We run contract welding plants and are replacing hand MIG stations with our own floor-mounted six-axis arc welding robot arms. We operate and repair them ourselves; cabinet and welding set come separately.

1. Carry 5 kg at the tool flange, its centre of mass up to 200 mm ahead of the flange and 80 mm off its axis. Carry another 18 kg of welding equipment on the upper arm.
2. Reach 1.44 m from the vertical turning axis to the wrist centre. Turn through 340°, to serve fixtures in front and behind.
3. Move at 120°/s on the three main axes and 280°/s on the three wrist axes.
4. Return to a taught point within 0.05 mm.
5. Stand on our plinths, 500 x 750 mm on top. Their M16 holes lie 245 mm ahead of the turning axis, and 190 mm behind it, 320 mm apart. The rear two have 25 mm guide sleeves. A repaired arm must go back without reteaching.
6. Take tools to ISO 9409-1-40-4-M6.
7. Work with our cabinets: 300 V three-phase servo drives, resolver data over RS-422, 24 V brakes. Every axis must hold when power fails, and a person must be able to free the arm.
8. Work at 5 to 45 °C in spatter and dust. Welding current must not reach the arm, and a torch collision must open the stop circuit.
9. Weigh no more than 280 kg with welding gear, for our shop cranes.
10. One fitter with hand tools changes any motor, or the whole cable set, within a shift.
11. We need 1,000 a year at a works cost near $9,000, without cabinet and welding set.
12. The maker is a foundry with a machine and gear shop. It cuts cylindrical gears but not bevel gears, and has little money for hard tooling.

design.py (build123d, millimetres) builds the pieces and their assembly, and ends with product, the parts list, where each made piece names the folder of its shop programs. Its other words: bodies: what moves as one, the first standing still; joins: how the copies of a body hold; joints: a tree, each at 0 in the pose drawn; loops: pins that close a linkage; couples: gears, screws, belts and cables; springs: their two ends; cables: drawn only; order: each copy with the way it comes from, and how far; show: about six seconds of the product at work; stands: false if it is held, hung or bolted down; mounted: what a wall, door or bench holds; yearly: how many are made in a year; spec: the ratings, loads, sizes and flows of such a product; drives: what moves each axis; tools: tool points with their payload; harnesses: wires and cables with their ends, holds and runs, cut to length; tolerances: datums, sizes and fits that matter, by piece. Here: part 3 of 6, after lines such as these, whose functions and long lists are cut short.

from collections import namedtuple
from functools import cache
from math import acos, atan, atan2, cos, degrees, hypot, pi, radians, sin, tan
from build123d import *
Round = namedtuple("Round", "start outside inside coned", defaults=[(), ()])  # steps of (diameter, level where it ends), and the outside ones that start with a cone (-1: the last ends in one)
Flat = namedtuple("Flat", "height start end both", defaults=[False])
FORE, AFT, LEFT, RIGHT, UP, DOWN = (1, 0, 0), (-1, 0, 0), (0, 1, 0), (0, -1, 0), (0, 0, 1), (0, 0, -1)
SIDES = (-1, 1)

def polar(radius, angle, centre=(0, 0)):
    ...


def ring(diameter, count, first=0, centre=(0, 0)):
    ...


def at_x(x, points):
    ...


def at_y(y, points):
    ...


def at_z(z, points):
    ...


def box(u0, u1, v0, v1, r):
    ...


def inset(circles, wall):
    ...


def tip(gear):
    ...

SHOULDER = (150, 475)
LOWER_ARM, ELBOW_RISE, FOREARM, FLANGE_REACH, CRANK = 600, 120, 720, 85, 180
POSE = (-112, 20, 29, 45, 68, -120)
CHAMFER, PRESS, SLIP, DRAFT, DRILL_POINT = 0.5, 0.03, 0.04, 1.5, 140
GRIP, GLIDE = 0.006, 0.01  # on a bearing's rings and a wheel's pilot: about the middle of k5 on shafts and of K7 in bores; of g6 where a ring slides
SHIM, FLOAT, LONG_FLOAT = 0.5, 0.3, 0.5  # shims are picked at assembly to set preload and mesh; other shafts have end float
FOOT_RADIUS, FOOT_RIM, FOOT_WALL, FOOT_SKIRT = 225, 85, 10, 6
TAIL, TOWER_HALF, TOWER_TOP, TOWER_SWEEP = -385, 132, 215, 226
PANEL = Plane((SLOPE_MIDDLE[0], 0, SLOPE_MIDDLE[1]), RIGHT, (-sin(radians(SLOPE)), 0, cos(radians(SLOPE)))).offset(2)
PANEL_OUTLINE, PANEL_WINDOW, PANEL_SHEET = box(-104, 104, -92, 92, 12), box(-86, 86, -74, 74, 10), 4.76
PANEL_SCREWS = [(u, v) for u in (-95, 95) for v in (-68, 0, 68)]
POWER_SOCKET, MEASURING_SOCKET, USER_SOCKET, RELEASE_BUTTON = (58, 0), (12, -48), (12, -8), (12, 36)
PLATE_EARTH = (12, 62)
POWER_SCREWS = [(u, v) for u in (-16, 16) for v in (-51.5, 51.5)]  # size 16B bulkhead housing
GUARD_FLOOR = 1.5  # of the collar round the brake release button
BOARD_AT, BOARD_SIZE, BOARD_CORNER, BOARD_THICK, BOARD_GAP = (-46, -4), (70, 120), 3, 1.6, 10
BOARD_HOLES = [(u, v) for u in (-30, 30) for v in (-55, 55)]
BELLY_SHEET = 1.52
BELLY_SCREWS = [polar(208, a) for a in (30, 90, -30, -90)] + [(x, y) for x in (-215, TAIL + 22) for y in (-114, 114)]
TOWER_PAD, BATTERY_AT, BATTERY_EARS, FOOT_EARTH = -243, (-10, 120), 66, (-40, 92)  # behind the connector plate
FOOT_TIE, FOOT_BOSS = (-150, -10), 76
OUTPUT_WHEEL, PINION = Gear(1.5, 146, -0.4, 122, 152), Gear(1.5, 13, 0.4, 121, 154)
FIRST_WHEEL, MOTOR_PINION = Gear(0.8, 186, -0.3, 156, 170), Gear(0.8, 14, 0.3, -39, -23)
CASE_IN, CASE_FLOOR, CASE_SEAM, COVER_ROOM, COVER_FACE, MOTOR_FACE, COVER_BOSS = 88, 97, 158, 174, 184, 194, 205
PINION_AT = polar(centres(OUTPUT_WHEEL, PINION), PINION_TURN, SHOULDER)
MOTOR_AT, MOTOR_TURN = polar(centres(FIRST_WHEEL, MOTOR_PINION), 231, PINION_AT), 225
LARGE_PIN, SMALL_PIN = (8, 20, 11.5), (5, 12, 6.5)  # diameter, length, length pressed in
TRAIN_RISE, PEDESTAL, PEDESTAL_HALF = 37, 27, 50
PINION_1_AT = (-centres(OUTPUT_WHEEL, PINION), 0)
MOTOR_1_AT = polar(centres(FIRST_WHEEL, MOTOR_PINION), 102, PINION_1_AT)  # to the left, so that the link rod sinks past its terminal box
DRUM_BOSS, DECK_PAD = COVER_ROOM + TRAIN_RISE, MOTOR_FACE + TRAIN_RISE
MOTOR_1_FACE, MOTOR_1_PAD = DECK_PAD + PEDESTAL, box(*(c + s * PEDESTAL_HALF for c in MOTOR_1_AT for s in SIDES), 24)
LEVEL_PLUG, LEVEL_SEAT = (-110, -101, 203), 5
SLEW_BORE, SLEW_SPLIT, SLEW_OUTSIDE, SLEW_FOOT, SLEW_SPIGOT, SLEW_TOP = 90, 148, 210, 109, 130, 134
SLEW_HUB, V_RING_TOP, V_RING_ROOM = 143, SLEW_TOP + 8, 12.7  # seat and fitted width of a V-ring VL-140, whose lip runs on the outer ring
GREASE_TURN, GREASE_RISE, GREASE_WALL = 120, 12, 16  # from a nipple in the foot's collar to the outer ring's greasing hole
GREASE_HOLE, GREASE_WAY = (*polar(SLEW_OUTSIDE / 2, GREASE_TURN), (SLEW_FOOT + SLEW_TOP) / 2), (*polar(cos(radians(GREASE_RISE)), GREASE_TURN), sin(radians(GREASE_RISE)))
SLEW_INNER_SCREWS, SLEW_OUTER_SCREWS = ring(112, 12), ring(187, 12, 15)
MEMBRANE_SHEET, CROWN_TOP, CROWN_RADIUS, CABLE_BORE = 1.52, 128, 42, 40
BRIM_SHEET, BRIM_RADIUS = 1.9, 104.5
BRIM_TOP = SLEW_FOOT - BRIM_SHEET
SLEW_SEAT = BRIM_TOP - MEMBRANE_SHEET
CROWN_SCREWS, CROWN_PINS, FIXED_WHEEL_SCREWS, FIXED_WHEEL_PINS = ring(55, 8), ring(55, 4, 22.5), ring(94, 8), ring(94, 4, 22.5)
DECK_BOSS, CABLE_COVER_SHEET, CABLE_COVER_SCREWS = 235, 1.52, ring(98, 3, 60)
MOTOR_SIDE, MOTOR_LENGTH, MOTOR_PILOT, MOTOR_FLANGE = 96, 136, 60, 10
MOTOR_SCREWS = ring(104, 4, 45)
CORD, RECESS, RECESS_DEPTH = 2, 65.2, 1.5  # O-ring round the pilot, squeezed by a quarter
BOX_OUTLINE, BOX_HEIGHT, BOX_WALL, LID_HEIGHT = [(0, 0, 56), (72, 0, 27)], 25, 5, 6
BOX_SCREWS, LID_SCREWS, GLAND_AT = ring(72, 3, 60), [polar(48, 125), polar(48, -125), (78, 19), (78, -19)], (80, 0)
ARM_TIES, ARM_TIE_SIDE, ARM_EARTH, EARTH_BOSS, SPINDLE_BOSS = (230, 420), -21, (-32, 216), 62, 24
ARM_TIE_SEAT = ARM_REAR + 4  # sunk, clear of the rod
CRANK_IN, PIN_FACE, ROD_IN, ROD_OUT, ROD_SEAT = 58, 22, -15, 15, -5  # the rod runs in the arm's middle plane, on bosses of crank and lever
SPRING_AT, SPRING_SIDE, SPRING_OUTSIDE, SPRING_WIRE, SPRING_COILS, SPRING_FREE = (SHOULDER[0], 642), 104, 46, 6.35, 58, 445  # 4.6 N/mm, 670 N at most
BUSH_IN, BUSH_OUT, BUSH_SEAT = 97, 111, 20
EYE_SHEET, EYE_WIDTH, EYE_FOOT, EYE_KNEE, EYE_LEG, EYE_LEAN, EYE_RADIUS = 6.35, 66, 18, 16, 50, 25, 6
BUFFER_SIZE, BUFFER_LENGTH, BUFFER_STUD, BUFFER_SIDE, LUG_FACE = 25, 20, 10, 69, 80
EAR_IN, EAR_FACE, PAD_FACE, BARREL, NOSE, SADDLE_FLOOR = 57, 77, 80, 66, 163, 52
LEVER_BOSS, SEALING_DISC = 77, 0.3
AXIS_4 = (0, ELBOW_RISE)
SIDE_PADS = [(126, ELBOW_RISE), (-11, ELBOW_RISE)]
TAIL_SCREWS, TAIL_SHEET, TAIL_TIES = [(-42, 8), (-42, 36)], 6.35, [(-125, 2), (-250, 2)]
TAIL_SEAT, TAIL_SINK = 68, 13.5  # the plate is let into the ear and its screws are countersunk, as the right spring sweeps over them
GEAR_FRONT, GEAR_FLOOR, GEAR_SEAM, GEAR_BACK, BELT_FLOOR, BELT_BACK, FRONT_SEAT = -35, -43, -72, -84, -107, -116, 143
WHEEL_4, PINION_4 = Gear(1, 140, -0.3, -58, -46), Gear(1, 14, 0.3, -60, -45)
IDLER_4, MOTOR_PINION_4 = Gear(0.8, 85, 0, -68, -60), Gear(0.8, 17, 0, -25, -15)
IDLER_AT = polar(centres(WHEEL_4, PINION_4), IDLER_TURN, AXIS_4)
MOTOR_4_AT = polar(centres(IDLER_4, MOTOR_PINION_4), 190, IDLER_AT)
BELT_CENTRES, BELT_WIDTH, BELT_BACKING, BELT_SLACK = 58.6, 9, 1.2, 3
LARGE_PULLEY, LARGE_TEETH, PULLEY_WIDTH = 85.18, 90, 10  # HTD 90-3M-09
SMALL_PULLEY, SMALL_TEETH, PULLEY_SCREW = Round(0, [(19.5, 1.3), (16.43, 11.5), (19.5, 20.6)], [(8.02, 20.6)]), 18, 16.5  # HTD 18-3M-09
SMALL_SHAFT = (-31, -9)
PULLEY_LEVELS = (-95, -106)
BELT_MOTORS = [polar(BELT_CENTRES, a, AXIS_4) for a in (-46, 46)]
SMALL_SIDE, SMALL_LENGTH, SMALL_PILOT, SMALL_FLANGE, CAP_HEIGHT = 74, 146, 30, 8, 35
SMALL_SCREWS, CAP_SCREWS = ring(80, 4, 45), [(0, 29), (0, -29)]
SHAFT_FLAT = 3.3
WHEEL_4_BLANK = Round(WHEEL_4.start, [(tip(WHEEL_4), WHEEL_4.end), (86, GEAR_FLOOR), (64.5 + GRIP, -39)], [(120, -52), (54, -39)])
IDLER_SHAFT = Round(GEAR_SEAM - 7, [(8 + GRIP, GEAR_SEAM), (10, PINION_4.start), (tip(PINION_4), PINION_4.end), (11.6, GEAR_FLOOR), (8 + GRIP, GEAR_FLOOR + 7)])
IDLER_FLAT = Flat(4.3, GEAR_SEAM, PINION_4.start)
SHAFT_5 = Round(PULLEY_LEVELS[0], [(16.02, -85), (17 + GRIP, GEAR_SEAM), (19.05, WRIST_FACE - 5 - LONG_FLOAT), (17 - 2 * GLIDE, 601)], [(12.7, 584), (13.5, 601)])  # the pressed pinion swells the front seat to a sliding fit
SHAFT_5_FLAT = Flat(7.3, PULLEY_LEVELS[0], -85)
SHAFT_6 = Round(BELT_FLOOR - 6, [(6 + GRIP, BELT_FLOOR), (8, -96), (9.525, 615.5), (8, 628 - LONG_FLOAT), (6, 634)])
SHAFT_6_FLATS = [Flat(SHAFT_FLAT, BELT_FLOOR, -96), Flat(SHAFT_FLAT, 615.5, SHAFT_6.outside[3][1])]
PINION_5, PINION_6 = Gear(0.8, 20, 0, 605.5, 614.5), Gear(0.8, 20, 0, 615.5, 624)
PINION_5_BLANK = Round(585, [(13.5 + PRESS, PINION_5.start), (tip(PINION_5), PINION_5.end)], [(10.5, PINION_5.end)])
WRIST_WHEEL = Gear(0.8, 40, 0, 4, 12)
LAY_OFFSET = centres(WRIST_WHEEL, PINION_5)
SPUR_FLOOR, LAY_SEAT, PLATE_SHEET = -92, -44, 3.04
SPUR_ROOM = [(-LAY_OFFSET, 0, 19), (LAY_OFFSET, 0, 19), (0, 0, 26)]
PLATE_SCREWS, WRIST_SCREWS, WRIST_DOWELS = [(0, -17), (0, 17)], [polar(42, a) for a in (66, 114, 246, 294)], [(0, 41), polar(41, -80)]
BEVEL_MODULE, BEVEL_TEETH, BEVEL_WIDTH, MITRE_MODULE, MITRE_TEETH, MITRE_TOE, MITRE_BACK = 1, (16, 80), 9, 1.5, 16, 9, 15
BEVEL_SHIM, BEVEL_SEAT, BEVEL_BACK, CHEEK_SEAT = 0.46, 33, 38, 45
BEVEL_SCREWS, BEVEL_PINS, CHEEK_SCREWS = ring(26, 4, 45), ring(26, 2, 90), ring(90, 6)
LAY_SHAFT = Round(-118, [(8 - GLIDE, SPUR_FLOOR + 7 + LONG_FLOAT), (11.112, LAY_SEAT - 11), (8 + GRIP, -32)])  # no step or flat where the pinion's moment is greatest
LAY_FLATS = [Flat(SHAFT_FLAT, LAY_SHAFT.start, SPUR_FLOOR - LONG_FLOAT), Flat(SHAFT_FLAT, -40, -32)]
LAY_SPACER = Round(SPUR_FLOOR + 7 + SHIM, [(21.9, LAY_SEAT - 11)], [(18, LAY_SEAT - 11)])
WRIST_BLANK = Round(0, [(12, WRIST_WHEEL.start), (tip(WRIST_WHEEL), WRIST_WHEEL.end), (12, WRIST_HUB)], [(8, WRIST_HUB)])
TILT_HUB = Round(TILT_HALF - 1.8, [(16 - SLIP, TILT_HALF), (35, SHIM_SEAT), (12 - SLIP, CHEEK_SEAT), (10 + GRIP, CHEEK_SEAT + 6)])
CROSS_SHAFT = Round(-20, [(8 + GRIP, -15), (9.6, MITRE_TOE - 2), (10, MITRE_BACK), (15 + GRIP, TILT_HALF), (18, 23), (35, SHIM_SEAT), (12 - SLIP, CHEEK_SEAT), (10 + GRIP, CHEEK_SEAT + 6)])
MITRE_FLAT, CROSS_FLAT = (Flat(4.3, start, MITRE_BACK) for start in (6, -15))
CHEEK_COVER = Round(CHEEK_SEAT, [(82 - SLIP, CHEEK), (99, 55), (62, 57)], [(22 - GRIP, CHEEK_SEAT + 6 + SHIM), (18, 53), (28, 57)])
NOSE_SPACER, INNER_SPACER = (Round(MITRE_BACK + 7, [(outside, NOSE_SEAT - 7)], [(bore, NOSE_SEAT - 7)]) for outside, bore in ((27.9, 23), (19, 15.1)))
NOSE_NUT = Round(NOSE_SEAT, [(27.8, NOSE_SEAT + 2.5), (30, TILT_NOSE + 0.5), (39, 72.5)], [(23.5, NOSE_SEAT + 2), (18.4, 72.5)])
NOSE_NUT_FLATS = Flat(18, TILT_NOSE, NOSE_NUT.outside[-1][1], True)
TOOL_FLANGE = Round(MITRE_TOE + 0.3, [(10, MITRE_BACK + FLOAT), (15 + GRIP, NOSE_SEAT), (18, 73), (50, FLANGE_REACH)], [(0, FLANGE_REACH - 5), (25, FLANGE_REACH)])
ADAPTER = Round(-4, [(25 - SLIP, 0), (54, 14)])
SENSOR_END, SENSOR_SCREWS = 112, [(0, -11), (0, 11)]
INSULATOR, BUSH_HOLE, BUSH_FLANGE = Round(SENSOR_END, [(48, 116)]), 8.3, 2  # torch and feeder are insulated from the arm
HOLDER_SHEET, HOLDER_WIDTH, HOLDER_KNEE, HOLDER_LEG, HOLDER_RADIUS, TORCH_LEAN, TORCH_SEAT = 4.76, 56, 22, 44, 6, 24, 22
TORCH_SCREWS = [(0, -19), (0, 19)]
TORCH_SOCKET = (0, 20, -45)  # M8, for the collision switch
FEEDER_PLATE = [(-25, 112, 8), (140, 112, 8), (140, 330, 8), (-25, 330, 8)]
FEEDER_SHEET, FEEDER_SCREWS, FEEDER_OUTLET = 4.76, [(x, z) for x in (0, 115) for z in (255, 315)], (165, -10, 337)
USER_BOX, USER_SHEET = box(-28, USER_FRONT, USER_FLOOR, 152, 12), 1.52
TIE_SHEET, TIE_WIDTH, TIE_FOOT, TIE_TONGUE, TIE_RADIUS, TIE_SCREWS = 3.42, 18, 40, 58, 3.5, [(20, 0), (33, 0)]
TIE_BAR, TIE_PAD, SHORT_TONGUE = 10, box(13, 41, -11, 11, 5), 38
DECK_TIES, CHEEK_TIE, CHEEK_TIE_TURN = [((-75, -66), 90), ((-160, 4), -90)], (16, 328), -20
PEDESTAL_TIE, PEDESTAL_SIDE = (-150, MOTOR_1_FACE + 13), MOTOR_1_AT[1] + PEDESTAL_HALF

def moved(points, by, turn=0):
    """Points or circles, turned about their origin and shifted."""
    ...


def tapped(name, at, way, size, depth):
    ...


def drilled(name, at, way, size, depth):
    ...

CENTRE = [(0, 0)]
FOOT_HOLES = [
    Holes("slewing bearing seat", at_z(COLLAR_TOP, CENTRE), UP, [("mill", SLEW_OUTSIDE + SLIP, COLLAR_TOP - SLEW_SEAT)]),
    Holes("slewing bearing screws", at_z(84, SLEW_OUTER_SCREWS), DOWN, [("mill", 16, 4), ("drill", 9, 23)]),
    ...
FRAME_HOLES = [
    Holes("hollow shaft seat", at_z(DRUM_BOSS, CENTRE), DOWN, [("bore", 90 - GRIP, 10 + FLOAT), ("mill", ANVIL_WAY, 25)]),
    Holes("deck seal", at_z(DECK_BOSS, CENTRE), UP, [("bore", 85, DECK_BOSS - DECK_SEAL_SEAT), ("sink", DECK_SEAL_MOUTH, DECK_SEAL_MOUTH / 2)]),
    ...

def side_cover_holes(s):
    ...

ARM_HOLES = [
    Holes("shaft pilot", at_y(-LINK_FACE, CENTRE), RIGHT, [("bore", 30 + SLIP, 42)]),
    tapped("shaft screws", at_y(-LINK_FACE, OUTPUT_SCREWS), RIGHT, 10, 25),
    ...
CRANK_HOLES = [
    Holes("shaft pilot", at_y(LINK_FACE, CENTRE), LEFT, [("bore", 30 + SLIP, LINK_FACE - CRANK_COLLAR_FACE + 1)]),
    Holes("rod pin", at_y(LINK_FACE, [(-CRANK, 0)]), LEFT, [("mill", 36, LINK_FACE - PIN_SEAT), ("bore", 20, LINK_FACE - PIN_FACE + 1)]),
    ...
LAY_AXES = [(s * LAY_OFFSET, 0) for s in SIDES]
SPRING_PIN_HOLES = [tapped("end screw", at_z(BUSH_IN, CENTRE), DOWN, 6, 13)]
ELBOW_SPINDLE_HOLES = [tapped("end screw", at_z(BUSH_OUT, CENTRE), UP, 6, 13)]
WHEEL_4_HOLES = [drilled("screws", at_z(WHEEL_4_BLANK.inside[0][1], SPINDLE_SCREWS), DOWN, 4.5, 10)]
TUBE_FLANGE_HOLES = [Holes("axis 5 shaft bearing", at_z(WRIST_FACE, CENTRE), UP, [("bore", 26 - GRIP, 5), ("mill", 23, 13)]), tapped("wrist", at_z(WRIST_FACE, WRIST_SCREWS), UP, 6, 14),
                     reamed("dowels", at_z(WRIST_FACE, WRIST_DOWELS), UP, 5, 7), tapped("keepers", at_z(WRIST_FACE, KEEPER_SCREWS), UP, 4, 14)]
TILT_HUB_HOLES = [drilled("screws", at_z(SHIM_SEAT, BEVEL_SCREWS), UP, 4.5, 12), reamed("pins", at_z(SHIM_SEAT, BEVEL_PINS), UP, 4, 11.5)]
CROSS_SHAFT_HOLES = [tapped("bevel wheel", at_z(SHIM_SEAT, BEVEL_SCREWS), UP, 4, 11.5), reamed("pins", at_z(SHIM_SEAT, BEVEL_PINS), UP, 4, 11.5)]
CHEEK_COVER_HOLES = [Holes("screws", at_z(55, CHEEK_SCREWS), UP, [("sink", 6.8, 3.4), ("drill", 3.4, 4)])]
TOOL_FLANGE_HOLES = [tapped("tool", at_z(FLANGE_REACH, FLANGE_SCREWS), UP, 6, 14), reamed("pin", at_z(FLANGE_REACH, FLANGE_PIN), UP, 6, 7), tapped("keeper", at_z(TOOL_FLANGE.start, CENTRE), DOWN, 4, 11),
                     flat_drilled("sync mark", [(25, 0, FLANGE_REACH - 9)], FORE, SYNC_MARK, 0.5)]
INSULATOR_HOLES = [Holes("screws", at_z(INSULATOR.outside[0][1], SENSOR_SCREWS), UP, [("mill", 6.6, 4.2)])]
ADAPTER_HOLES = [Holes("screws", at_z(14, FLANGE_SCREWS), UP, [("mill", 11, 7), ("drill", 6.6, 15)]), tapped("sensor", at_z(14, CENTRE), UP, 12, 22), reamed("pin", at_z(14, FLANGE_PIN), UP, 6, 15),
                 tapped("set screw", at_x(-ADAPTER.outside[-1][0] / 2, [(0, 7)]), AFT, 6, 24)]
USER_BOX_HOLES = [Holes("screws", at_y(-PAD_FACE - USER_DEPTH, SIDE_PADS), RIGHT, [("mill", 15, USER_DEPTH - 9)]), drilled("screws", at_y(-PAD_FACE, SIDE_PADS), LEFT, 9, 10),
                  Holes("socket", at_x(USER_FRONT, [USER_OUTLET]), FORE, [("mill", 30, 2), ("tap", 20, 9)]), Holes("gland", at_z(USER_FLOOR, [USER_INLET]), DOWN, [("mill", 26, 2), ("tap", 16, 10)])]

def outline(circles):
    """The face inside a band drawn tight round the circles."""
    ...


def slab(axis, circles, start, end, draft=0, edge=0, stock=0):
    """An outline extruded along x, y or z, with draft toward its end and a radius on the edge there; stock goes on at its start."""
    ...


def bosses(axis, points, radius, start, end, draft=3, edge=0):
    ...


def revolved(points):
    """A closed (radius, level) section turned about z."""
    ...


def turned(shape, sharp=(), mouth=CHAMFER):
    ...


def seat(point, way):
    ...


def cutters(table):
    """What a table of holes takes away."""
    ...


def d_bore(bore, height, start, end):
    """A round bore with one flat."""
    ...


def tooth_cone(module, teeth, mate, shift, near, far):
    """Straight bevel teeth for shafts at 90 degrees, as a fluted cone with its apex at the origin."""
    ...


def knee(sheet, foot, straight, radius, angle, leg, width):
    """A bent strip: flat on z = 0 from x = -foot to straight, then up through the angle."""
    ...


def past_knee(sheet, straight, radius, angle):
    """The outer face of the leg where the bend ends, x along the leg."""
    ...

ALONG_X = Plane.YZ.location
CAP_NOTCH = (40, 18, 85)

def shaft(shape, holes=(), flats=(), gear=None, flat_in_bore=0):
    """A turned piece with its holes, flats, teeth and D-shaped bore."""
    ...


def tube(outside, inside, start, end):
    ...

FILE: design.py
def make_axis_4_wheel():
    return shaft(WHEEL_4_BLANK, WHEEL_4_HOLES, gear=WHEEL_4)


def make_idler_shaft():
    return shaft(IDLER_SHAFT, flats=[IDLER_FLAT], gear=PINION_4)


def disc(gear, bore):
    return Round(gear.start, [(tip(gear), gear.end)], [(bore, gear.end)])


IDLER_BLANK, MOTOR_PINION_BLANK, PINION_6_BLANK = disc(IDLER_4, 10), disc(MOTOR_PINION_4, 8), disc(PINION_6, 8)


def make_idler_wheel():
    return shaft(IDLER_BLANK, gear=IDLER_4, flat_in_bore=IDLER_FLAT.height)


def make_motor_pinion():
    return shaft(MOTOR_PINION_BLANK, gear=MOTOR_PINION_4, flat_in_bore=SHAFT_FLAT)


def make_axis_5_shaft():
    return shaft(SHAFT_5, flats=[SHAFT_5_FLAT])


def make_axis_6_shaft():
    return shaft(SHAFT_6, flats=SHAFT_6_FLATS)


def make_axis_5_pinion():
    return shaft(PINION_5_BLANK, gear=PINION_5)


def make_axis_6_pinion():
    return shaft(PINION_6_BLANK, gear=PINION_6, flat_in_bore=SHAFT_FLAT)


def make_lay_shaft():
    return shaft(LAY_SHAFT, flats=LAY_FLATS)


def make_wrist_wheel():
    return shaft(WRIST_BLANK, gear=WRIST_WHEEL, flat_in_bore=SHAFT_FLAT)


def make_tilt_hub():
    return shaft(TILT_HUB, TILT_HUB_HOLES)


def make_cross_shaft():
    return shaft(CROSS_SHAFT, CROSS_SHAFT_HOLES, [CROSS_FLAT])


def make_cheek_cover():
    return shaft(CHEEK_COVER, CHEEK_COVER_HOLES)


def make_nose_spacer():
    return shaft(NOSE_SPACER)


def make_inner_spacer():
    return shaft(INNER_SPACER)


def make_nose_nut():
    return shaft(NOSE_NUT, flats=[NOSE_NUT_FLATS])


def make_lay_spacer():
    return shaft(LAY_SPACER)


def make_tool_flange():
    return shaft(TOOL_FLANGE, TOOL_FLANGE_HOLES, [MITRE_FLAT])


def make_insulating_disc():
    (diameter, end), = INSULATOR.outside
    with BuildPart() as part:
        add(tube(diameter, 0, INSULATOR.start, end))
        add(cutters(INSULATOR_HOLES), mode=Mode.SUBTRACT)
    return part.part


def make_torch_adapter():
    return shaft(ADAPTER, ADAPTER_HOLES)


# Sheet pieces
MEMBRANE_BEAD, MEMBRANE_CORNER = 62, 4


def membrane_face(out):
    """(radius, level) along the membrane's underside (0) or top (1); a tuple of three is an arc."""
    t, gap = MEMBRANE_SHEET, MEMBRANE_SHEET * out
    crown, brim = (CROWN_RADIUS - MEMBRANE_CORNER, CROWN_TOP - t - MEMBRANE_CORNER), (CROWN_RADIUS + t + MEMBRANE_CORNER, BRIM_TOP + MEMBRANE_CORNER)
    bead, lean = 6, 35
    lips = [(MEMBRANE_BEAD + s * (2 * bead + t) * sin(radians(lean)), SLEW_SEAT - bead) for s in SIDES]
    trough = polar(2 * bead + t, 90 - lean, lips[0])
    arcs = [(crown, MEMBRANE_CORNER + gap, 90, 0), (brim, MEMBRANE_CORNER + t - gap, 180, 270), (lips[0], bead + gap, 90, 90 - lean), (trough, bead + t - gap, 270 - lean, 270 + lean), (lips[1], bead + gap, 90 + lean, 90)]
    return [[polar(r, a, centre) for a in (first, (first + last) / 2, last)] for centre, r, first, last in arcs]


def below_membrane(out, radius=BRIM_RADIUS):
    arcs, floor = membrane_face(out), SLEW_SEAT - 20
    with BuildPart() as part:
        with BuildSketch(Plane.XZ):
            with BuildLine():
                for arc in arcs:
                    ThreePointArc(*arc)
                for arc, after in zip(arcs[:2], arcs[1:]):
                    Line(arc[2], after[0])
                Polyline(arcs[-1][2], (radius, arcs[-1][2][1]), (radius, floor), (0, floor), (0, arcs[0][0][1]), arcs[0][0])
            make_face()
        revolve(axis=Axis.Z)
    return part.part


def make_membrane():
    with BuildPart() as part:
        add(below_membrane(1))
        add(below_membrane(0), mode=Mode.SUBTRACT)
        with BuildSketch(Plane.XY.offset(SLEW_SEAT)):
            Circle(CABLE_BORE / 2 + 1)
            with Locations(*CROWN_SCREWS, *SLEW_OUTER_SCREWS):
                Circle(4.5)
            with Locations(*CROWN_PINS):
                Circle(3)
        extrude(amount=CROWN_TOP - SLEW_SEAT, mode=Mode.SUBTRACT)
    return part.part


def plate(outlines, thickness, holes=(), windows=()):
    """Flat sheet on z = 0; holes are (diameter, centres)."""
    with BuildPart() as part:
        with BuildSketch():
            add([outline(o) for o in outlines])
            for window in windows:
                add(outline(window), mode=Mode.SUBTRACT)
            for diameter, points in holes:
                with Locations(*points):
                    Circle(diameter / 2, mode=Mode.SUBTRACT)
        extrude(amount=thickness)
    return part.part


def make_connector_plate():
    holes = [(5.5, PANEL_SCREWS), (4, moved(POWER_SCREWS, POWER_SOCKET)), (3, moved(BOARD_HOLES, BOARD_AT)), (5, [PLATE_EARTH]), (16, [MEASURING_SOCKET]), (20, [USER_SOCKET]), (16.3, [RELEASE_BUTTON])]
    return plate([PANEL_OUTLINE], PANEL_SHEET, holes, [moved(box(-17.5, 17.5, -43, 43, 3), POWER_SOCKET)])


def make_brim_ring():
    """Keeps the membrane clear of the slewing bearing's inner ring."""
    return plate([[(0, 0, BRIM_RADIUS)]], BRIM_SHEET, [(SLEW_SPLIT + 12, CENTRE), (9, SLEW_OUTER_SCREWS)])


def make_bevel_shim():
    """The middle one of a set that is graded by 0.02."""
    return plate([[(0, 0, 17.3)]], BEVEL_SHIM, [(12.3, CENTRE), (4.5, BEVEL_SCREWS + BEVEL_PINS)])


def make_user_box_back():
    return plate([USER_BOX], USER_SHEET, [(9, SIDE_PADS)])

def make_belly_plate():
    return plate([[(0, 0, FOOT_RADIUS - 6)], box(TAIL + 8, -100, -TOWER_HALF + 6, TOWER_HALF - 6, 16)], BELLY_SHEET, [(5.5, BELLY_SCREWS)])


def make_bearing_plate():
    """Forked at both ends, to go round the hubs of the finished lay shafts."""
    forks = [[(s * LAY_OFFSET, 0, 6.5), (s * 2 * LAY_OFFSET, 0, 6.5)] for s in SIDES]
    return plate([inset(SPUR_ROOM, 1)], PLATE_SHEET, [(5.5, PLATE_SCREWS), (17, LAY_AXES), (15, CENTRE)], forks)


def make_cable_cover():
    return plate([[(0, 0, 54)]], CABLE_COVER_SHEET, [(CABLE_BORE, CENTRE), (4.5, CABLE_COVER_SCREWS)])


def make_feeder_plate():
    return plate([FEEDER_PLATE], FEEDER_SHEET, [(9, SIDE_PADS), (BUSH_HOLE, FEEDER_SCREWS)])


TAIL_TIE_SCREWS = [p for at in TAIL_TIES for p in moved(TIE_SCREWS, at, -90)]


def make_tail_plate():
    (x, low), (_, high) = TAIL_SCREWS
    with BuildPart() as part:
        add(plate([[(x, high, 10), (x, low - 10, 10), (-135, -33, 10), (-258, -28, 18), (-258, 0, 18)]], TAIL_SHEET, [(5, TAIL_TIE_SCREWS)], [[(-170, -8, 15), (-220, -10, 15)]]))
        with Locations(*at_z(TAIL_SHEET, TAIL_SCREWS)):
            CounterSinkHole(3.3, TAIL_SINK / 2, counter_sink_angle=90)
    return part.part


def tie_slot(tongue):
    return [(s * 2.5, tongue - TIE_BAR - 2, 2) for s in SIDES]


def make_tie_bracket(tongue=TIE_TONGUE):
    """A foot along +x and a tongue along +z with a slot for the cable tie."""
    with BuildPart() as part:
        add(Rot(0, 0, 180) * knee(TIE_SHEET, TIE_FOOT, -TIE_SHEET - TIE_RADIUS, TIE_RADIUS, 90, tongue - TIE_SHEET - TIE_RADIUS, TIE_WIDTH))
        add(bosses("z", TIE_SCREWS, 2.75, 0, TIE_SHEET, 0) + [slab("x", tie_slot(tongue), 0, TIE_SHEET)], mode=Mode.SUBTRACT)
    return part.part


def make_short_bracket():
    """Keeps the harness close in, beside the rod's eye and round the motor of axis 1."""
    return make_tie_bracket(SHORT_TONGUE)


EYE_LEG_AT, EYE_WINDOW = past_knee(EYE_SHEET, EYE_KNEE, EYE_RADIUS, EYE_LEAN), box(14, EYE_LEG - 11, -EYE_WIDTH / 2 + 12, EYE_WIDTH / 2 - 12, 6)
EYE_CORNER, EYE_HOLE = 8, 16.5


def make_lifting_eye():
    with BuildPart() as part:
        add(knee(EYE_SHEET, EYE_FOOT, EYE_KNEE, EYE_RADIUS, EYE_LEAN, EYE_LEG, EYE_WIDTH))
        short = part.edges().filter_by(lambda e: abs(e.length - EYE_SHEET) < 0.001).sort_by(Axis.X)
        fillet(short[:2] + short[-2:], EYE_CORNER)
        add([EYE_LEG_AT * slab("z", EYE_WINDOW, 0, EYE_SHEET), *bosses("z", CENTRE, EYE_HOLE / 2, 0, EYE_SHEET, 0)], mode=Mode.SUBTRACT)
    return part.part


HOLDER_LEG_AT = past_knee(HOLDER_SHEET, HOLDER_KNEE, HOLDER_RADIUS, TORCH_LEAN)
HOLDER_SLOT = [(TORCH_SEAT, 0, 8.5), (HOLDER_LEG + 10, 0, 8.5)]


def make_torch_holder():
    with BuildPart() as part:
        add(knee(HOLDER_SHEET, HOLDER_KNEE, HOLDER_KNEE, HOLDER_RADIUS, TORCH_LEAN, HOLDER_LEG, HOLDER_WIDTH))
        add(bosses("z", SENSOR_SCREWS, BUSH_HOLE / 2, 0, HOLDER_SHEET, 0), mode=Mode.SUBTRACT)
        add([HOLDER_LEG_AT * cut for cut in [slab("z", HOLDER_SLOT, 0, HOLDER_SHEET), *bosses("z", moved(TORCH_SCREWS, (TORCH_SEAT, 0)), 3.3, 0, HOLDER_SHEET, 0)]], mode=Mode.SUBTRACT)
    return part.part


def make_measuring_board():
    return plate([box(-BOARD_SIZE[0] / 2, BOARD_SIZE[0] / 2, -BOARD_SIZE[1] / 2, BOARD_SIZE[1] / 2, BOARD_CORNER)], BOARD_THICK, [(3.2, BOARD_HOLES)])


ELBOW_AT = polar(LOWER_ARM, 90 - POSE[1], SHOULDER)
HOOK_REACH = (BUSH_SEAT + SPRING_WIRE) / 2
SPRING_FITTED = hypot(ELBOW_AT[0] - SPRING_AT[0], ELBOW_AT[1] - SPRING_AT[1]) + 2 * HOOK_REACH


def make_balancing_spring():
    loop = (SPRING_OUTSIDE - SPRING_WIRE) / 2
    with BuildPart() as part:
        add(tube(SPRING_OUTSIDE, SPRING_OUTSIDE - 2 * SPRING_WIRE, 1.5 * loop, SPRING_FITTED - 1.5 * loop))  # coils as a tube
        with Locations((0, 0, loop), (0, 0, SPRING_FITTED - loop)):
            Torus(loop, SPRING_WIRE / 2, rotation=(90, 0, 0))
        Box(2 * SPRING_OUTSIDE, 2 * SPRING_OUTSIDE, SPRING_FITTED, align=(Align.CENTER, Align.CENTER, Align.MIN), mode=Mode.INTERSECT)
    return part.part


# Standard parts
HEADS = {3: (5.5, 2.5), 4: (7, 3), 5: (8.5, 4), 6: (10, 5), 8: (13, 6), 10: (16, 8)}


@cache
def make_screw(name):
    kind, size = name.split(" M")
    d, length = map(int, size.split("x"))
    head, key = HEADS[d]
    shank = [(0, -length), (d / 2 - 0.4, -length), (d / 2, 0.4 - length)]
    top, key, section = {
        "ISO4762": (d, key, [(d / 2, 0), (head / 2, 0), (head / 2, 0.9 * d), (head / 2 - 0.1 * d, d)]),
        "ISO7380": (0.55 * d, key - 1, [(d / 2, 0), (0.95 * d, 0), (0.95 * d, 0.08 * d), (0.75 * d, 0.34 * d), (0.38 * d, 0.55 * d)]),
        "ISO10642": (0, key - 0.5, [(d / 2, -0.62 * d), (1.12 * d, 0)]),
        "ISO4026": (0, d / 2, [(d / 2, 0)])}[kind]
    with BuildPart() as part:
        add(revolved(shank + section + [(0, top)]))
        with BuildSketch(Plane.XY.offset(top)):
            RegularPolygon(key / 2, 6, major_radius=False)
        extrude(amount=-0.45 * d, mode=Mode.SUBTRACT)
    return part.part


def make_rod_pin_bolt():
    with BuildPart() as part:
        add(revolved([(0, -20), (5, -20), (6, -19), (6, 0), (0, 0)]))
        with BuildSketch():
            RegularPolygon(9, 6, major_radius=False)
        extrude(amount=7.5)
    return part.part


@cache
def make_bearing_ring(bore, outside, width, outer):
    race = bore / 2 + 0.16 * (outside - bore) + 0.25 * outer
    fit, lead = (outside / 2, -0.3) if outer else (bore / 2, 0.3)
    return revolved([(race, 0), (fit + lead, 0), (fit, 0.3), (fit, width - 0.3), (fit + lead, width), (race, width)])


def make_slewing_inner():
    with BuildPart() as part:
        add(turned(Round(SLEW_FOOT, [(SLEW_SPLIT - 0.2, SLEW_TOP)], [(SLEW_BORE, SLEW_TOP)])))
        with Locations(Plane.YX.offset(-SLEW_FOOT)), Locations(*SLEW_INNER_SCREWS):
            CounterBoreHole(4.5, 7, 9)
    return part.part


SLEW_THREADS = [tapped("foot", at_z(SLEW_FOOT, SLEW_OUTER_SCREWS), DOWN, 8, 25)]


def make_slewing_outer():
    return shaft(Round(SLEW_FOOT, [(SLEW_OUTSIDE, SLEW_TOP)], [(SLEW_SPLIT + 0.2, SLEW_TOP)]), [*SLEW_THREADS, drilled("grease", [GREASE_HOLE], (*polar(1, GREASE_TURN), 0), 3, 32)])


def make_v_ring():
    """As it sits, stretched by about a tenth."""
    r, back, face = SLEW_HUB / 2, V_RING_TOP, SLEW_TOP
    return revolved([(r, back), (r + 6.5, back), (r + 6.5, back - 3.4), (r + 1.5, back - 4.6), (r + 7, face + 0.8), (r + 6.5, face), (r, back - 5.5)])


def make_grease_nipple():
    with BuildPart() as part:
        add(revolved([(1, -5.5), (3, -5.5), (3, 3), (2.2, 5.5), (3.25, 7.5), (2, 10), (0, 10), (0, 8), (1, 8)]))
        with BuildSketch():
            RegularPolygon(3.5, 6, major_radius=False)
        extrude(amount=3)
    return part.part


def make_cable_boot():
    """Slit, with a groove for the cover; the harness turns in its lip."""
    r, t = CABLE_BORE / 2, CABLE_COVER_SHEET
    return revolved([(r - 3, -2), (r + 1, -2), (r + 2, 0), (r, 0), (r, t), (r + 5, t), (r + 5, t + 2), (r - 1, t + 3), (11.5, 13), (10.3, 13), (r - 3, t + 2)])


def make_lip_seal(bore, outside, width):
    return revolved([(bore / 2 + 1, 0), (outside / 2, 0), (outside / 2, width), (outside / 2 - 2, width), (outside / 2 - 2, 2), (bore / 2 + 3, 2), (bore / 2 + 2, width - 1), (bore / 2, width - 1), (bore / 2, width - 3)])


def make_thin_seal(bore, outside):
    lip, rim = bore / 2, outside / 2
    return revolved([(lip + 1, 0), (rim, 0), (rim, 4), (rim - 1.5, 4), (rim - 1.5, 1.5), (lip + 0.8, 3.5), (lip, 3.5), (lip, 2.5)])


def make_sealing_disc():
    """Clamped on a taper bearing's inner ring; its rim runs on the outer ring's face."""
    t = SEALING_DISC
    return revolved([(10.05, 0), (13.5, 0), (17, 1), (20.2, 1), (20.2, 0), (20.2 + t, 0), (20.2 + t, 1 + t), (17, 1 + t), (13.5, t), (10.05, t)])


def make_o_ring():
    return Solid.make_torus((MOTOR_PILOT + CORD) / 2, CORD / 2)


def make_dowel(diameter, length):
    return turned(Round(0, [(diameter, length)]))


def make_slotted_pin(diameter, length):
    with BuildPart() as part:
        add(turned(Round(-length, [(diameter, 0)], [(0.6 * diameter, 0)]), mouth=0))
        Box(diameter, 0.4, 2 * length, align=(Align.MIN, Align.CENTER, Align.CENTER), mode=Mode.SUBTRACT)
    return part.part


def make_diamond_pin(diameter, length, shank):
    """A dowel whose head is relieved along x, so that the distance to its partner may vary."""
    with BuildPart() as part:
        add(turned(Round(0, [(diameter + 0.02, shank), (diameter, length)])))  # shank p6
        with BuildSketch(Plane.XY.offset(shank)):
            Circle(diameter)
            Polygon((0.4 * diameter, 0), (0, 0.8 * diameter), (-0.4 * diameter, 0), (0, -0.8 * diameter), align=None, mode=Mode.SUBTRACT)
        extrude(amount=length - shank, mode=Mode.SUBTRACT)
    return part.part


def make_lock_nut():
    with BuildPart() as part:
        add(revolved([(10, 0), (13, 0), (16, 2), (16, 6), (10, 6)]))
        with PolarLocations(16, 4):
            Box(4, 4, 12, mode=Mode.SUBTRACT)
    return part.part


def make_oil_plug():
    with BuildPart() as part:
        add(turned(Round(-10, [(16, 0), (21, 3)])))
        with BuildSketch(Plane.XY.offset(3)):
            RegularPolygon(4, 6, major_radius=False)
        extrude(amount=-7, mode=Mode.SUBTRACT)
    return part.part


def make_buffer():
    return turned(Round(-BUFFER_STUD, [(8, 0), (BUFFER_SIZE, BUFFER_LENGTH)]))


def make_insulating_bush():
    return turned(Round(-4.5, [(8, 0), (14, BUSH_FLANGE)], [(6.2, BUSH_FLANGE)]), [8, 14], 0)


def make_belt():
    wheels = [(0, 0, LARGE_PULLEY / 2), (BELT_CENTRES, 0, SMALL_PULLEY.outside[1][0] / 2)]
    return plate([inset(wheels, -BELT_BACKING)], BELT_WIDTH, windows=[wheels])  # its teeth are left off


PULLEY_THREADS = [tapped("set screw", at_x(SMALL_PULLEY.outside[-1][0] / 2, [(0, PULLEY_SCREW)]), FORE, 4, 6.5)]


def belt_grooves(outside, teeth, start, end):
    """HTD 3M: round, 1.9 wide and 1.25 deep."""
    return bosses("z", ring(outside - 0.6, teeth), 0.95, start, end, 0)


def make_large_pulley(bore, flat):
    with BuildPart() as part:
        add(shaft(Round(0, [(LARGE_PULLEY, PULLEY_WIDTH)], [(bore, PULLEY_WIDTH)]), flat_in_bore=flat))
        add(belt_grooves(LARGE_PULLEY, LARGE_TEETH, 0, PULLEY_WIDTH), mode=Mode.SUBTRACT)
    return part.part


def make_motor_pulley():
    (_, first), (outside, last), _ = SMALL_PULLEY.outside
    with BuildPart() as part:
        add(shaft(SMALL_PULLEY, PULLEY_THREADS))
        add(belt_grooves(outside, SMALL_TEETH, first, last), mode=Mode.SUBTRACT)
    return part.part


def make_bevel_wheel():
    with BuildPart() as part:
        add(revolved([(6, BEVEL_SEAT - LAY_OFFSET), (30, BEVEL_SEAT - LAY_OFFSET), (31, 4), (40, 4), (40, BEVEL_BACK - LAY_OFFSET), (6, BEVEL_BACK - LAY_OFFSET)]))
        add(bosses("z", BEVEL_SCREWS, 2.25, 0, 15, 0) + bosses("z", BEVEL_PINS, 2, 0, 15, 0), mode=Mode.SUBTRACT)
        add(tooth_cone(BEVEL_MODULE, *BEVEL_TEETH[::-1], -0.2, 3, 15), mode=Mode.INTERSECT)
    return part.part


def make_bevel_pinion():
    heel, bore, flat = BEVEL_MODULE * BEVEL_TEETH[1] / 2, 8 - GRIP, LAY_FLATS[1]
    with BuildPart() as part:
        add([tooth_cone(BEVEL_MODULE, *BEVEL_TEETH, 0.2, heel - BEVEL_WIDTH, heel), tube(12, 0, heel, -LAY_SEAT)])
        add([d_bore(bore, flat.height, 0, -flat.start), tube(bore, 0, -flat.start - FLOAT, -LAY_SEAT), revolved([(0, -LAY_SEAT), (4.3, -LAY_SEAT), (0, -LAY_SEAT - 4.3)])], mode=Mode.SUBTRACT)
    return part.part


def make_mitre_gear():
    back = MITRE_BACK - SHIM
    with BuildPart() as part:
        add(revolved([(4, MITRE_TOE), (7, MITRE_TOE), (10, 6), (14, 10), (9.5, back), (5.3, back), (4, back - 1.3)]))
        add(tooth_cone(MITRE_MODULE, MITRE_TEETH, MITRE_TEETH, 0, 5, 16), mode=Mode.INTERSECT)
        add(d_bore(10 - PRESS, MITRE_FLAT.height, MITRE_TOE, MITRE_BACK), mode=Mode.SUBTRACT)
    return part.part


# Bought units
def motor_case(side, length, pilot_size, flange, screws, hole, journal, threads, nose=4):
    half = side / 2
    with BuildPart() as part:
        add([slab("z", box(-half, half, -half, half, 0.18 * side), 0, length), turned(Round(-nose, [(pilot_size - SLIP, 1)]))])
        add([slab("z", [(u, v, hole + 1), (1.5 * u, 1.5 * v, 2 * hole)], flange, length) for u, v in screws] + bosses("z", screws, hole / 2, 0, flange, 0), mode=Mode.SUBTRACT)
        add([Rot(0, 0, a) * slab("x", box(-half, half, z - 0.6, z + 0.6, 0.5), half, half - 0.8) for a in range(0, 360, 90) for z in (flange + 10, length - 16)], mode=Mode.SUBTRACT)  # seams of the end shields
        add([tube(side - 14, 0, 16, length - 16), tube(journal + 0.1, 0, -nose, length), *cutters(threads)], mode=Mode.SUBTRACT)
    return part.part


def make_rating_plate(side):
    return slab("x", box(-0.21 * side, 0.21 * side, 60, 82, 2), side / 2, side / 2 + 0.5)


MOTOR_THREADS = [tapped("terminal box", at_z(MOTOR_LENGTH, BOX_SCREWS), UP, 4, 9)]
SMALL_THREADS = [tapped("cap", at_z(SMALL_LENGTH, CAP_SCREWS), UP, 4, 11)]
SOCKET_MOUTH, SOCKET_HEIGHT, SOCKET_SIDE = 24, 11, 9
PLUGS = (("motor", -1, "Micro-Fit 2x3", (6.5, 10.3, 7.3)), ("resolver", 1, "DF11 2x5", (5, 12.4, 5.4)))  # side, plug, the socket's pocket


def make_main_motor_case(longer=0):
    """That of axis 1 has a longer nose, which takes its front bearing down through the pedestal."""
    return motor_case(MOTOR_SIDE, MOTOR_LENGTH, MOTOR_PILOT, MOTOR_FLANGE, MOTOR_SCREWS, 6.6, 20, MOTOR_THREADS, 4 + longer)


def make_wrist_motor_case():
    return motor_case(SMALL_SIDE, SMALL_LENGTH, SMALL_PILOT, SMALL_FLANGE, SMALL_SCREWS, 5.5, 12, SMALL_THREADS)


def make_stator(side, bore):
    """The stack with its end windings."""
    return turned(Round(19, [(side - 22, 29), (side - 14, 83), (side - 22, 92)], [(bore + 6, 29), (bore, 83), (bore + 6, 92)]))


def make_brake(side, length, bore):
    return turned(Round(length - 42, [(side - 24, length - 35), (side - 14, length - 16)], [(bore, length - 16)]))


def make_main_rotor(longer=0):
    pinion = MOTOR_PINION._replace(start=MOTOR_PINION.start - longer, end=MOTOR_PINION.end - longer)
    return shaft(Round(pinion.start, [(tip(pinion), pinion.end), (20, 29), (48, 83), (20, MOTOR_LENGTH), (10, MOTOR_LENGTH + 16)]), gear=pinion)


def make_wrist_rotor():
    return shaft(Round(SMALL_SHAFT[0], [(8, SMALL_SHAFT[1]), (12, 29), (30, 83), (12, SMALL_LENGTH), (10, SMALL_LENGTH + 16)]), flats=[Flat(SHAFT_FLAT, *SMALL_SHAFT)])


def make_resolver():
    """The resolver, with the motor's Micro-Fit power socket and its own DF11 beside it; neither takes the other's plug."""
    with BuildPart() as part:
        add(tube(30, 10.5, 0, 17))
        for _, s, _, pocket in PLUGS:
            with Locations((SOCKET_MOUTH, s * SOCKET_SIDE, SOCKET_HEIGHT)):
                Box(16, pocket[1] + 2.6, pocket[2] + 2.6, align=(Align.MAX, Align.CENTER, Align.CENTER))
                Box(*pocket, align=(Align.MAX, Align.CENTER, Align.CENTER), mode=Mode.SUBTRACT)
    return part.part


def make_cable_gland(bore):
    with BuildPart() as part:
        add(turned(Round(-BOX_WALL, [(16, 4), (19, 16)])))
        with BuildSketch():
            RegularPolygon(10, 6, major_radius=False)
        extrude(amount=4)
        Hole(bore / 2)
    return part.part


GROMMET_END, GROMMET_BORES = 48, (6.2, 5.5)


def make_lead_grommet():
    """Sits in the cap's notch with a lip on each side of the wall, and grips both leads."""
    wall, (width, height, _) = SMALL_SIDE / 2 + 1, CAP_NOTCH
    with BuildPart() as part:
        with BuildSketch(Plane.YZ.offset(wall - 5)):
            Trapezoid(*CAP_NOTCH, align=(Align.CENTER, Align.MIN))
        extrude(amount=6)
        add([slab("x", box(-width / 2, width / 2, 0, height + 2, 2), *ends) for ends in ((wall - 5, wall - 3.6), (wall, GROMMET_END))])
        add([slab("x", [(s * SOCKET_SIDE, SOCKET_HEIGHT, d / 2)], 0, GROMMET_END) for s, d in zip(SIDES, GROMMET_BORES)], mode=Mode.SUBTRACT)
    return part.part


def make_power_socket():
    with BuildPart() as part:
        add([plate([box(-21.5, 21.5, -57, 57, 4)], 5, [(4.5, POWER_SCREWS)]), slab("z", box(-20, 20, -46, 46, 4), 5, 28), slab("z", box(-17, 17, -42, 42, 3), 0, -10)])
        add(slab("z", box(-17, 17, -43, 43, 3), 28, 16), mode=Mode.SUBTRACT)
        with Locations((0, 0, 20)), GridLocations(7, 7.5, 4, 10):
            Cylinder(0.8, 8)
    return part.part


def make_round_socket(shell, stud):
    """The shell has a key that clocks its plug."""
    with BuildPart() as part:
        add(turned(Round(-10, [(stud, 4), (shell, 22)], [(0, 20), (shell - 4, 22)])))
        with BuildSketch():
            RegularPolygon(stud / 2 + 2.5, 6, major_radius=False)
        extrude(amount=4)
        with Locations((shell / 2 - 2, 0, 20)):
            Box(2, 2, 2.8)
    return part.part


def make_release_button():
    return turned(Round(-22, [(13, -12), (16, 0), (22, 6), (14, 9)]))


def make_button_guard():
    return turned(Round(0, [(28, 18)], [(16.2, GUARD_FLOOR), (24, 18)]))


def make_button_nut():
    with BuildPart() as part:
        with BuildSketch():
            RegularPolygon(10, 6, major_radius=False)
            Circle(8, mode=Mode.SUBTRACT)
        extrude(amount=4)
    return part.part


def make_battery():
    with BuildPart() as part:
        add([plate([[(*p, 8) for p in ring(BATTERY_EARS, 2, 90)]], 4, [(5.5, ring(BATTERY_EARS, 2, 90))]), slab("z", box(-18, 18, -26, 26, 6), 0, 20, 0, 2)])
    return part.part


SENSOR_THREADS = [tapped("holder", at_z(SENSOR_END, SENSOR_SCREWS), UP, 6, 13)]


def make_collision_sensor():
    return shaft(Round(1, [(12, 14), (46, 34), (40, 42), (44, SENSOR_END)]), SENSOR_THREADS)


TORCH_THREADS = [tapped("holder", at_z(0, TORCH_SCREWS), UP, 6, 13)]
TORCH_TAIL, NECK_STRAIGHT, NECK_RADIUS, NECK_BEND, NOZZLE_END = -125, 125, 70, 24, 100
NOZZLE_AT = Pos(-NECK_RADIUS, 0, NECK_STRAIGHT) * Rot(0, -NECK_BEND, 0) * Pos(NECK_RADIUS, 0, 0)


def make_torch():
    with BuildPart() as part:
        add(revolved([(0, TORCH_TAIL), (12, TORCH_TAIL), (17, -70), (17, 0), (8, 0), (8, 14), (12, 14), (12, 42), (8, 52), (8, NECK_STRAIGHT), (0, NECK_STRAIGHT)]))
        add(slab("z", [(0, 0, 19), *((*p, 8) for p in TORCH_SCREWS)], -22, 0))
        add(slab("y", [(0, TORCH_SOCKET[2], 5)], 0, TORCH_SOCKET[1]))
        with BuildSketch(Plane.XY.offset(NECK_STRAIGHT)):
            Circle(8)
        revolve(axis=Axis((-NECK_RADIUS, 0, NECK_STRAIGHT), RIGHT), revolution_arc=NECK_BEND)
        add(NOZZLE_AT * revolved([(0, 0), (8, 0), (8, 30), (11, 32), (11, 80), (8, NOZZLE_END), (6.5, NOZZLE_END), (8, 75), (3, 75), (2, NOZZLE_END), (0, NOZZLE_END)]))
        add(cutters(TORCH_THREADS), mode=Mode.SUBTRACT)
    return part.part


FEEDER_THREADS = [tapped("plate", at_y(PAD_FACE - BUSH_FLANGE, FEEDER_SCREWS), LEFT, 6, 13)]


def make_wire_feeder():
    x, y, z = FEEDER_OUTLET
    with BuildPart() as part:
        add(slab("y", box(-30, 135, 236, 380, 12), PAD_FACE - BUSH_FLANGE, -50, 0, 8))
        add([slab("x", [(y, z, 22)], 130, x, 4, 3), slab("y", [(45, 315, 38)], -45, -115, 0, 6)])
        add(cutters(FEEDER_THREADS), mode=Mode.SUBTRACT)
    return part.part


# Where the links stand
def spot(place, point=(0, 0, 0)):
    return [round(v, 4) for v in (place * Pos(*point)).position]


def heading(place, way=UP):
    return [round(v, 7) for v in (place * Pos(*way)).position - place.position]


def facing(point, way, x_dir=FORE):
    return Plane(point, x_dir, way).location


def mouths(place, table, name, lift=0):
    """The mouths of the holes of that name, z pointing out."""
    return [place * seat(p, holes.way) * Pos(0, 0, lift) for holes in table if holes.name == name for p in holes.at]


def meshed(place, teeth, mate, mate_teeth):
    """The place of a gear, turned until its teeth fall into its mate's gaps."""
    angles, tangents = [], []
    for own, other in ((place, mate), (mate, place)):
        x, y, _ = (own.inverse() * other * Pos(*UP)).position
        angles.append(degrees(atan2(y, x)))
        tangents.append(Vector(heading(own, (-y, x, 0))))
    pitches = angles[1] * mate_teeth / 360 * (1 if tangents[0].dot(tangents[1]) > 0 else -1) + 0.5
    return place * Rot(0, 0, (angles[0] - pitches * 360 / teeth) % (360 / teeth))


FRAME = Rot(0, 0, 180)
FOOT = FRAME * Rot(0, 0, -POSE[0])
ARM, CRANK_ARM = (FRAME * Pos(SHOULDER[0], 0, SHOULDER[1]) * Rot(0, a, 0) for a in POSE[1:3])
ROD = CRANK_ARM * Pos(-CRANK, 0, 0) * Rot(0, POSE[1] - POSE[2], 0)
UPPER = ARM * Pos(0, 0, LOWER_ARM) * Rot(0, POSE[2] - POSE[1], 0)
BARREL_AXIS = UPPER * Pos(0, *AXIS_4) * ALONG_X
WRIST = UPPER * Pos(FOREARM, *AXIS_4) * Rot(POSE[3], 0, 0)
TUBE_AXIS = BARREL_AXIS * Rot(0, 0, POSE[3])
TILT = WRIST * Rot(0, POSE[4], 0)
NOSE_AXIS = TILT * ALONG_X * Rot(0, 0, POSE[5])
FLANGE = NOSE_AXIS * Pos(0, 0, FLANGE_REACH)
HOLDER = FLANGE * Pos(0, 0, INSULATOR.outside[0][1])
TORCH = HOLDER * HOLDER_LEG_AT * Pos(TORCH_SEAT, 0, 0)
PLATE = FOOT * PANEL.location
BOARD = PLATE * Pos(*BOARD_AT, -BOARD_GAP) * Rot(0, 180, 0)
BATTERY = FOOT * facing((TOWER_PAD, *BATTERY_AT), AFT, UP)
USER = UPPER * Pos(0, -USER_SHEET, 0)


def on_side(place, s, point=(0, 0), level=0, turn=0):
    """A place with z pointing out of the right (-1) or left (1) side."""
    u, v = polar(1, turn)
    return place * facing((point[0], s * level, point[1]), (0, s, 0), (u, 0, v))


# Main gear trains, in the order of their axes
WHEELS = [FOOT * Pos(0, 0, TRAIN_RISE), on_side(ARM, -1), on_side(CRANK_ARM, 1)]
PINIONS = [meshed(place, PINION.teeth, wheel, OUTPUT_WHEEL.teeth) for place, wheel in zip([FRAME * Pos(*PINION_1_AT, TRAIN_RISE), *(on_side(FRAME, s, PINION_AT) for s in SIDES)], WHEELS)]
MOTORS = [FRAME * facing((*MOTOR_1_AT, MOTOR_1_FACE), UP, AFT), *(on_side(FRAME, s, MOTOR_AT, MOTOR_FACE, MOTOR_TURN) for s in SIDES)]
ROTORS = [meshed(motor, MOTOR_PINION.teeth, pinion, FIRST_WHEEL.teeth) for motor, pinion in zip(MOTORS, PINIONS)]
BOXES = [motor * Pos(0, 0, MOTOR_LENGTH) for motor in MOTORS]
GLANDS = [place * facing((*GLAND_AT, 0), DOWN) for place in BOXES] + mouths(USER, USER_BOX_HOLES, "gland", -2)

# Wrist drives
IDLER = meshed(UPPER * Pos(0, *IDLER_AT) * ALONG_X, PINION_4.teeth, TUBE_AXIS, WHEEL_4.teeth)
SMALL_MOTORS = [UPPER * facing((GEAR_BACK, *MOTOR_4_AT), AFT, DOWN), *(UPPER * facing((BELT_BACK, *at), AFT, RIGHT) for at in BELT_MOTORS)]
SMALL_ROTORS = [meshed(SMALL_MOTORS[0], MOTOR_PINION_4.teeth, IDLER, IDLER_4.teeth), *SMALL_MOTORS[1:]]
MOTOR_PULLEYS = [SMALL_ROTORS[1] * Pos(0, 0, SMALL_SHAFT[0] - 1.2), SMALL_ROTORS[2] * facing((0, 0, SMALL_SHAFT[1]), DOWN)]
CAPS = [motor * Pos(0, 0, SMALL_LENGTH) for motor in SMALL_MOTORS]
BELTS = [BARREL_AXIS * Pos(0, 0, level + 0.5) * Rot(0, 0, degrees(atan2(z - ELBOW_RISE, y))) for level, (y, z) in zip(PULLEY_LEVELS, BELT_MOTORS)]
TILT_SIDES = [on_side(TILT, -1), meshed(on_side(TILT, 1), MITRE_TEETH, NOSE_AXIS, MITRE_TEETH)]
BEVEL_WHEELS = [place * Pos(0, 0, LAY_OFFSET) for place in TILT_SIDES]
BEVEL_PINIONS = [meshed(WRIST * facing((0, *at), AFT, LEFT), BEVEL_TEETH[0], wheel, BEVEL_TEETH[1]) for at, wheel in zip(LAY_AXES, BEVEL_WHEELS)]
LAYS = [place * Rot(180, 0, 0) for place in BEVEL_PINIONS]
LAY_WHEELS = [LAYS[0] * Pos(0, 0, LAY_SHAFT.start), BEVEL_PINIONS[1] * Pos(0, 0, -SPUR_FLOOR)]
LONG_SHAFTS = [meshed(TUBE_AXIS, PINION_5.teeth, lay, WRIST_WHEEL.teeth) for lay in LAYS]
CHEEKS = [on_side(WRIST, s) for s in SIDES]

SPINDLES, SPRING_PINS = [on_side(ARM, s, (0, LOWER_ARM)) for s in SIDES], [on_side(FRAME, s, SPRING_AT) for s in SIDES]
ROD_PINS = [on_side(place, 1, (-CRANK, 0)) for place in (CRANK_ARM, UPPER)]
SPRINGS = [FRAME * Pos(SPRING_AT[0], s * SPRING_SIDE, SPRING_AT[1]) * Rot(0, degrees(atan2(ELBOW_AT[0] - SPRING_AT[0], ELBOW_AT[1] - SPRING_AT[1])), 0) * Pos(0, 0, -HOOK_REACH) for s in SIDES]
PIN_ENDS = [*(p for place in SPRING_PINS for p in mouths(place, SPRING_PIN_HOLES, "end screw")), *(p for place in SPINDLES for p in mouths(place, ELBOW_SPINDLE_HOLES, "end screw")),
            *(place * seat((0, 0, ROD_SEAT), DOWN) for place in ROD_PINS)]
KEEPERS = [*mouths(TUBE_AXIS, TUBE_FLANGE_HOLES, "keepers"), NOSE_AXIS * seat((0, 0, MITRE_TOE), DOWN)]
EARTHS = mouths(FOOT, FOOT_HOLES, "earth") + mouths(ARM, ARM_HOLES, "earth")

TIES = [FOOT * facing((*FOOT_TIE, FOOT_BOSS), DOWN, RIGHT), on_side(FRAME, 1, CHEEK_TIE, -CASE_IN, CHEEK_TIE_TURN),
        *(ARM * facing((ARM_TIE_SEAT - TIE_SHEET, ARM_TIE_SIDE, z), FORE, LEFT) for z in ARM_TIES), *(UPPER * facing((x, -TAIL_SEAT, z), LEFT, DOWN) for x, z in TAIL_TIES),
        *(FRAME * Pos(*at, DECK_PAD) * Rot(0, 0, turn) for at, turn in DECK_TIES), on_side(FRAME, 1, PEDESTAL_TIE, PEDESTAL_SIDE, -90)]
BRACKETS = [*(f"Tie bracket-{k}" for k in (1, 2, 3, 4)), "Short bracket-1", "Short bracket-2", "Tie bracket-5", "Tie bracket-6", "Short bracket-3"]
TAIL_PLATE = on_side(UPPER, -1, level=TAIL_SEAT)
BUFFERS = mouths(ARM, ARM_HOLES, "buffers") + mouths(CRANK_ARM, CRANK_HOLES, "buffers")
BUSHES = [HOLDER * Pos(*p, HOLDER_SHEET) for p in SENSOR_SCREWS] + [on_side(UPPER, 1, p, PAD_FACE + FEEDER_SHEET) for p in FEEDER_SCREWS]
SOCKETS = {"Measuring socket-1": PLATE * Pos(*MEASURING_SOCKET, PANEL_SHEET), "Signal socket-1": PLATE * Pos(*USER_SOCKET, PANEL_SHEET), "Signal socket-2": mouths(USER, USER_BOX_HOLES, "socket", -2)[0]}
PLUG_SEATS = [p for s in SIDES for p in mouths(FRAME, side_cover_holes(s), "oil plugs", -11)] + mouths(FRAME, FRAME_HOLES, "level plug", -LEVEL_SEAT)
NIPPLE, = mouths(FOOT, FOOT_HOLES, "grease nipple")
COVER_PINS = [p for name in ("floor cover dowels", "cover dowels") for p in mouths(FRAME, FRAME_HOLES, name, -LARGE_PIN[2])]
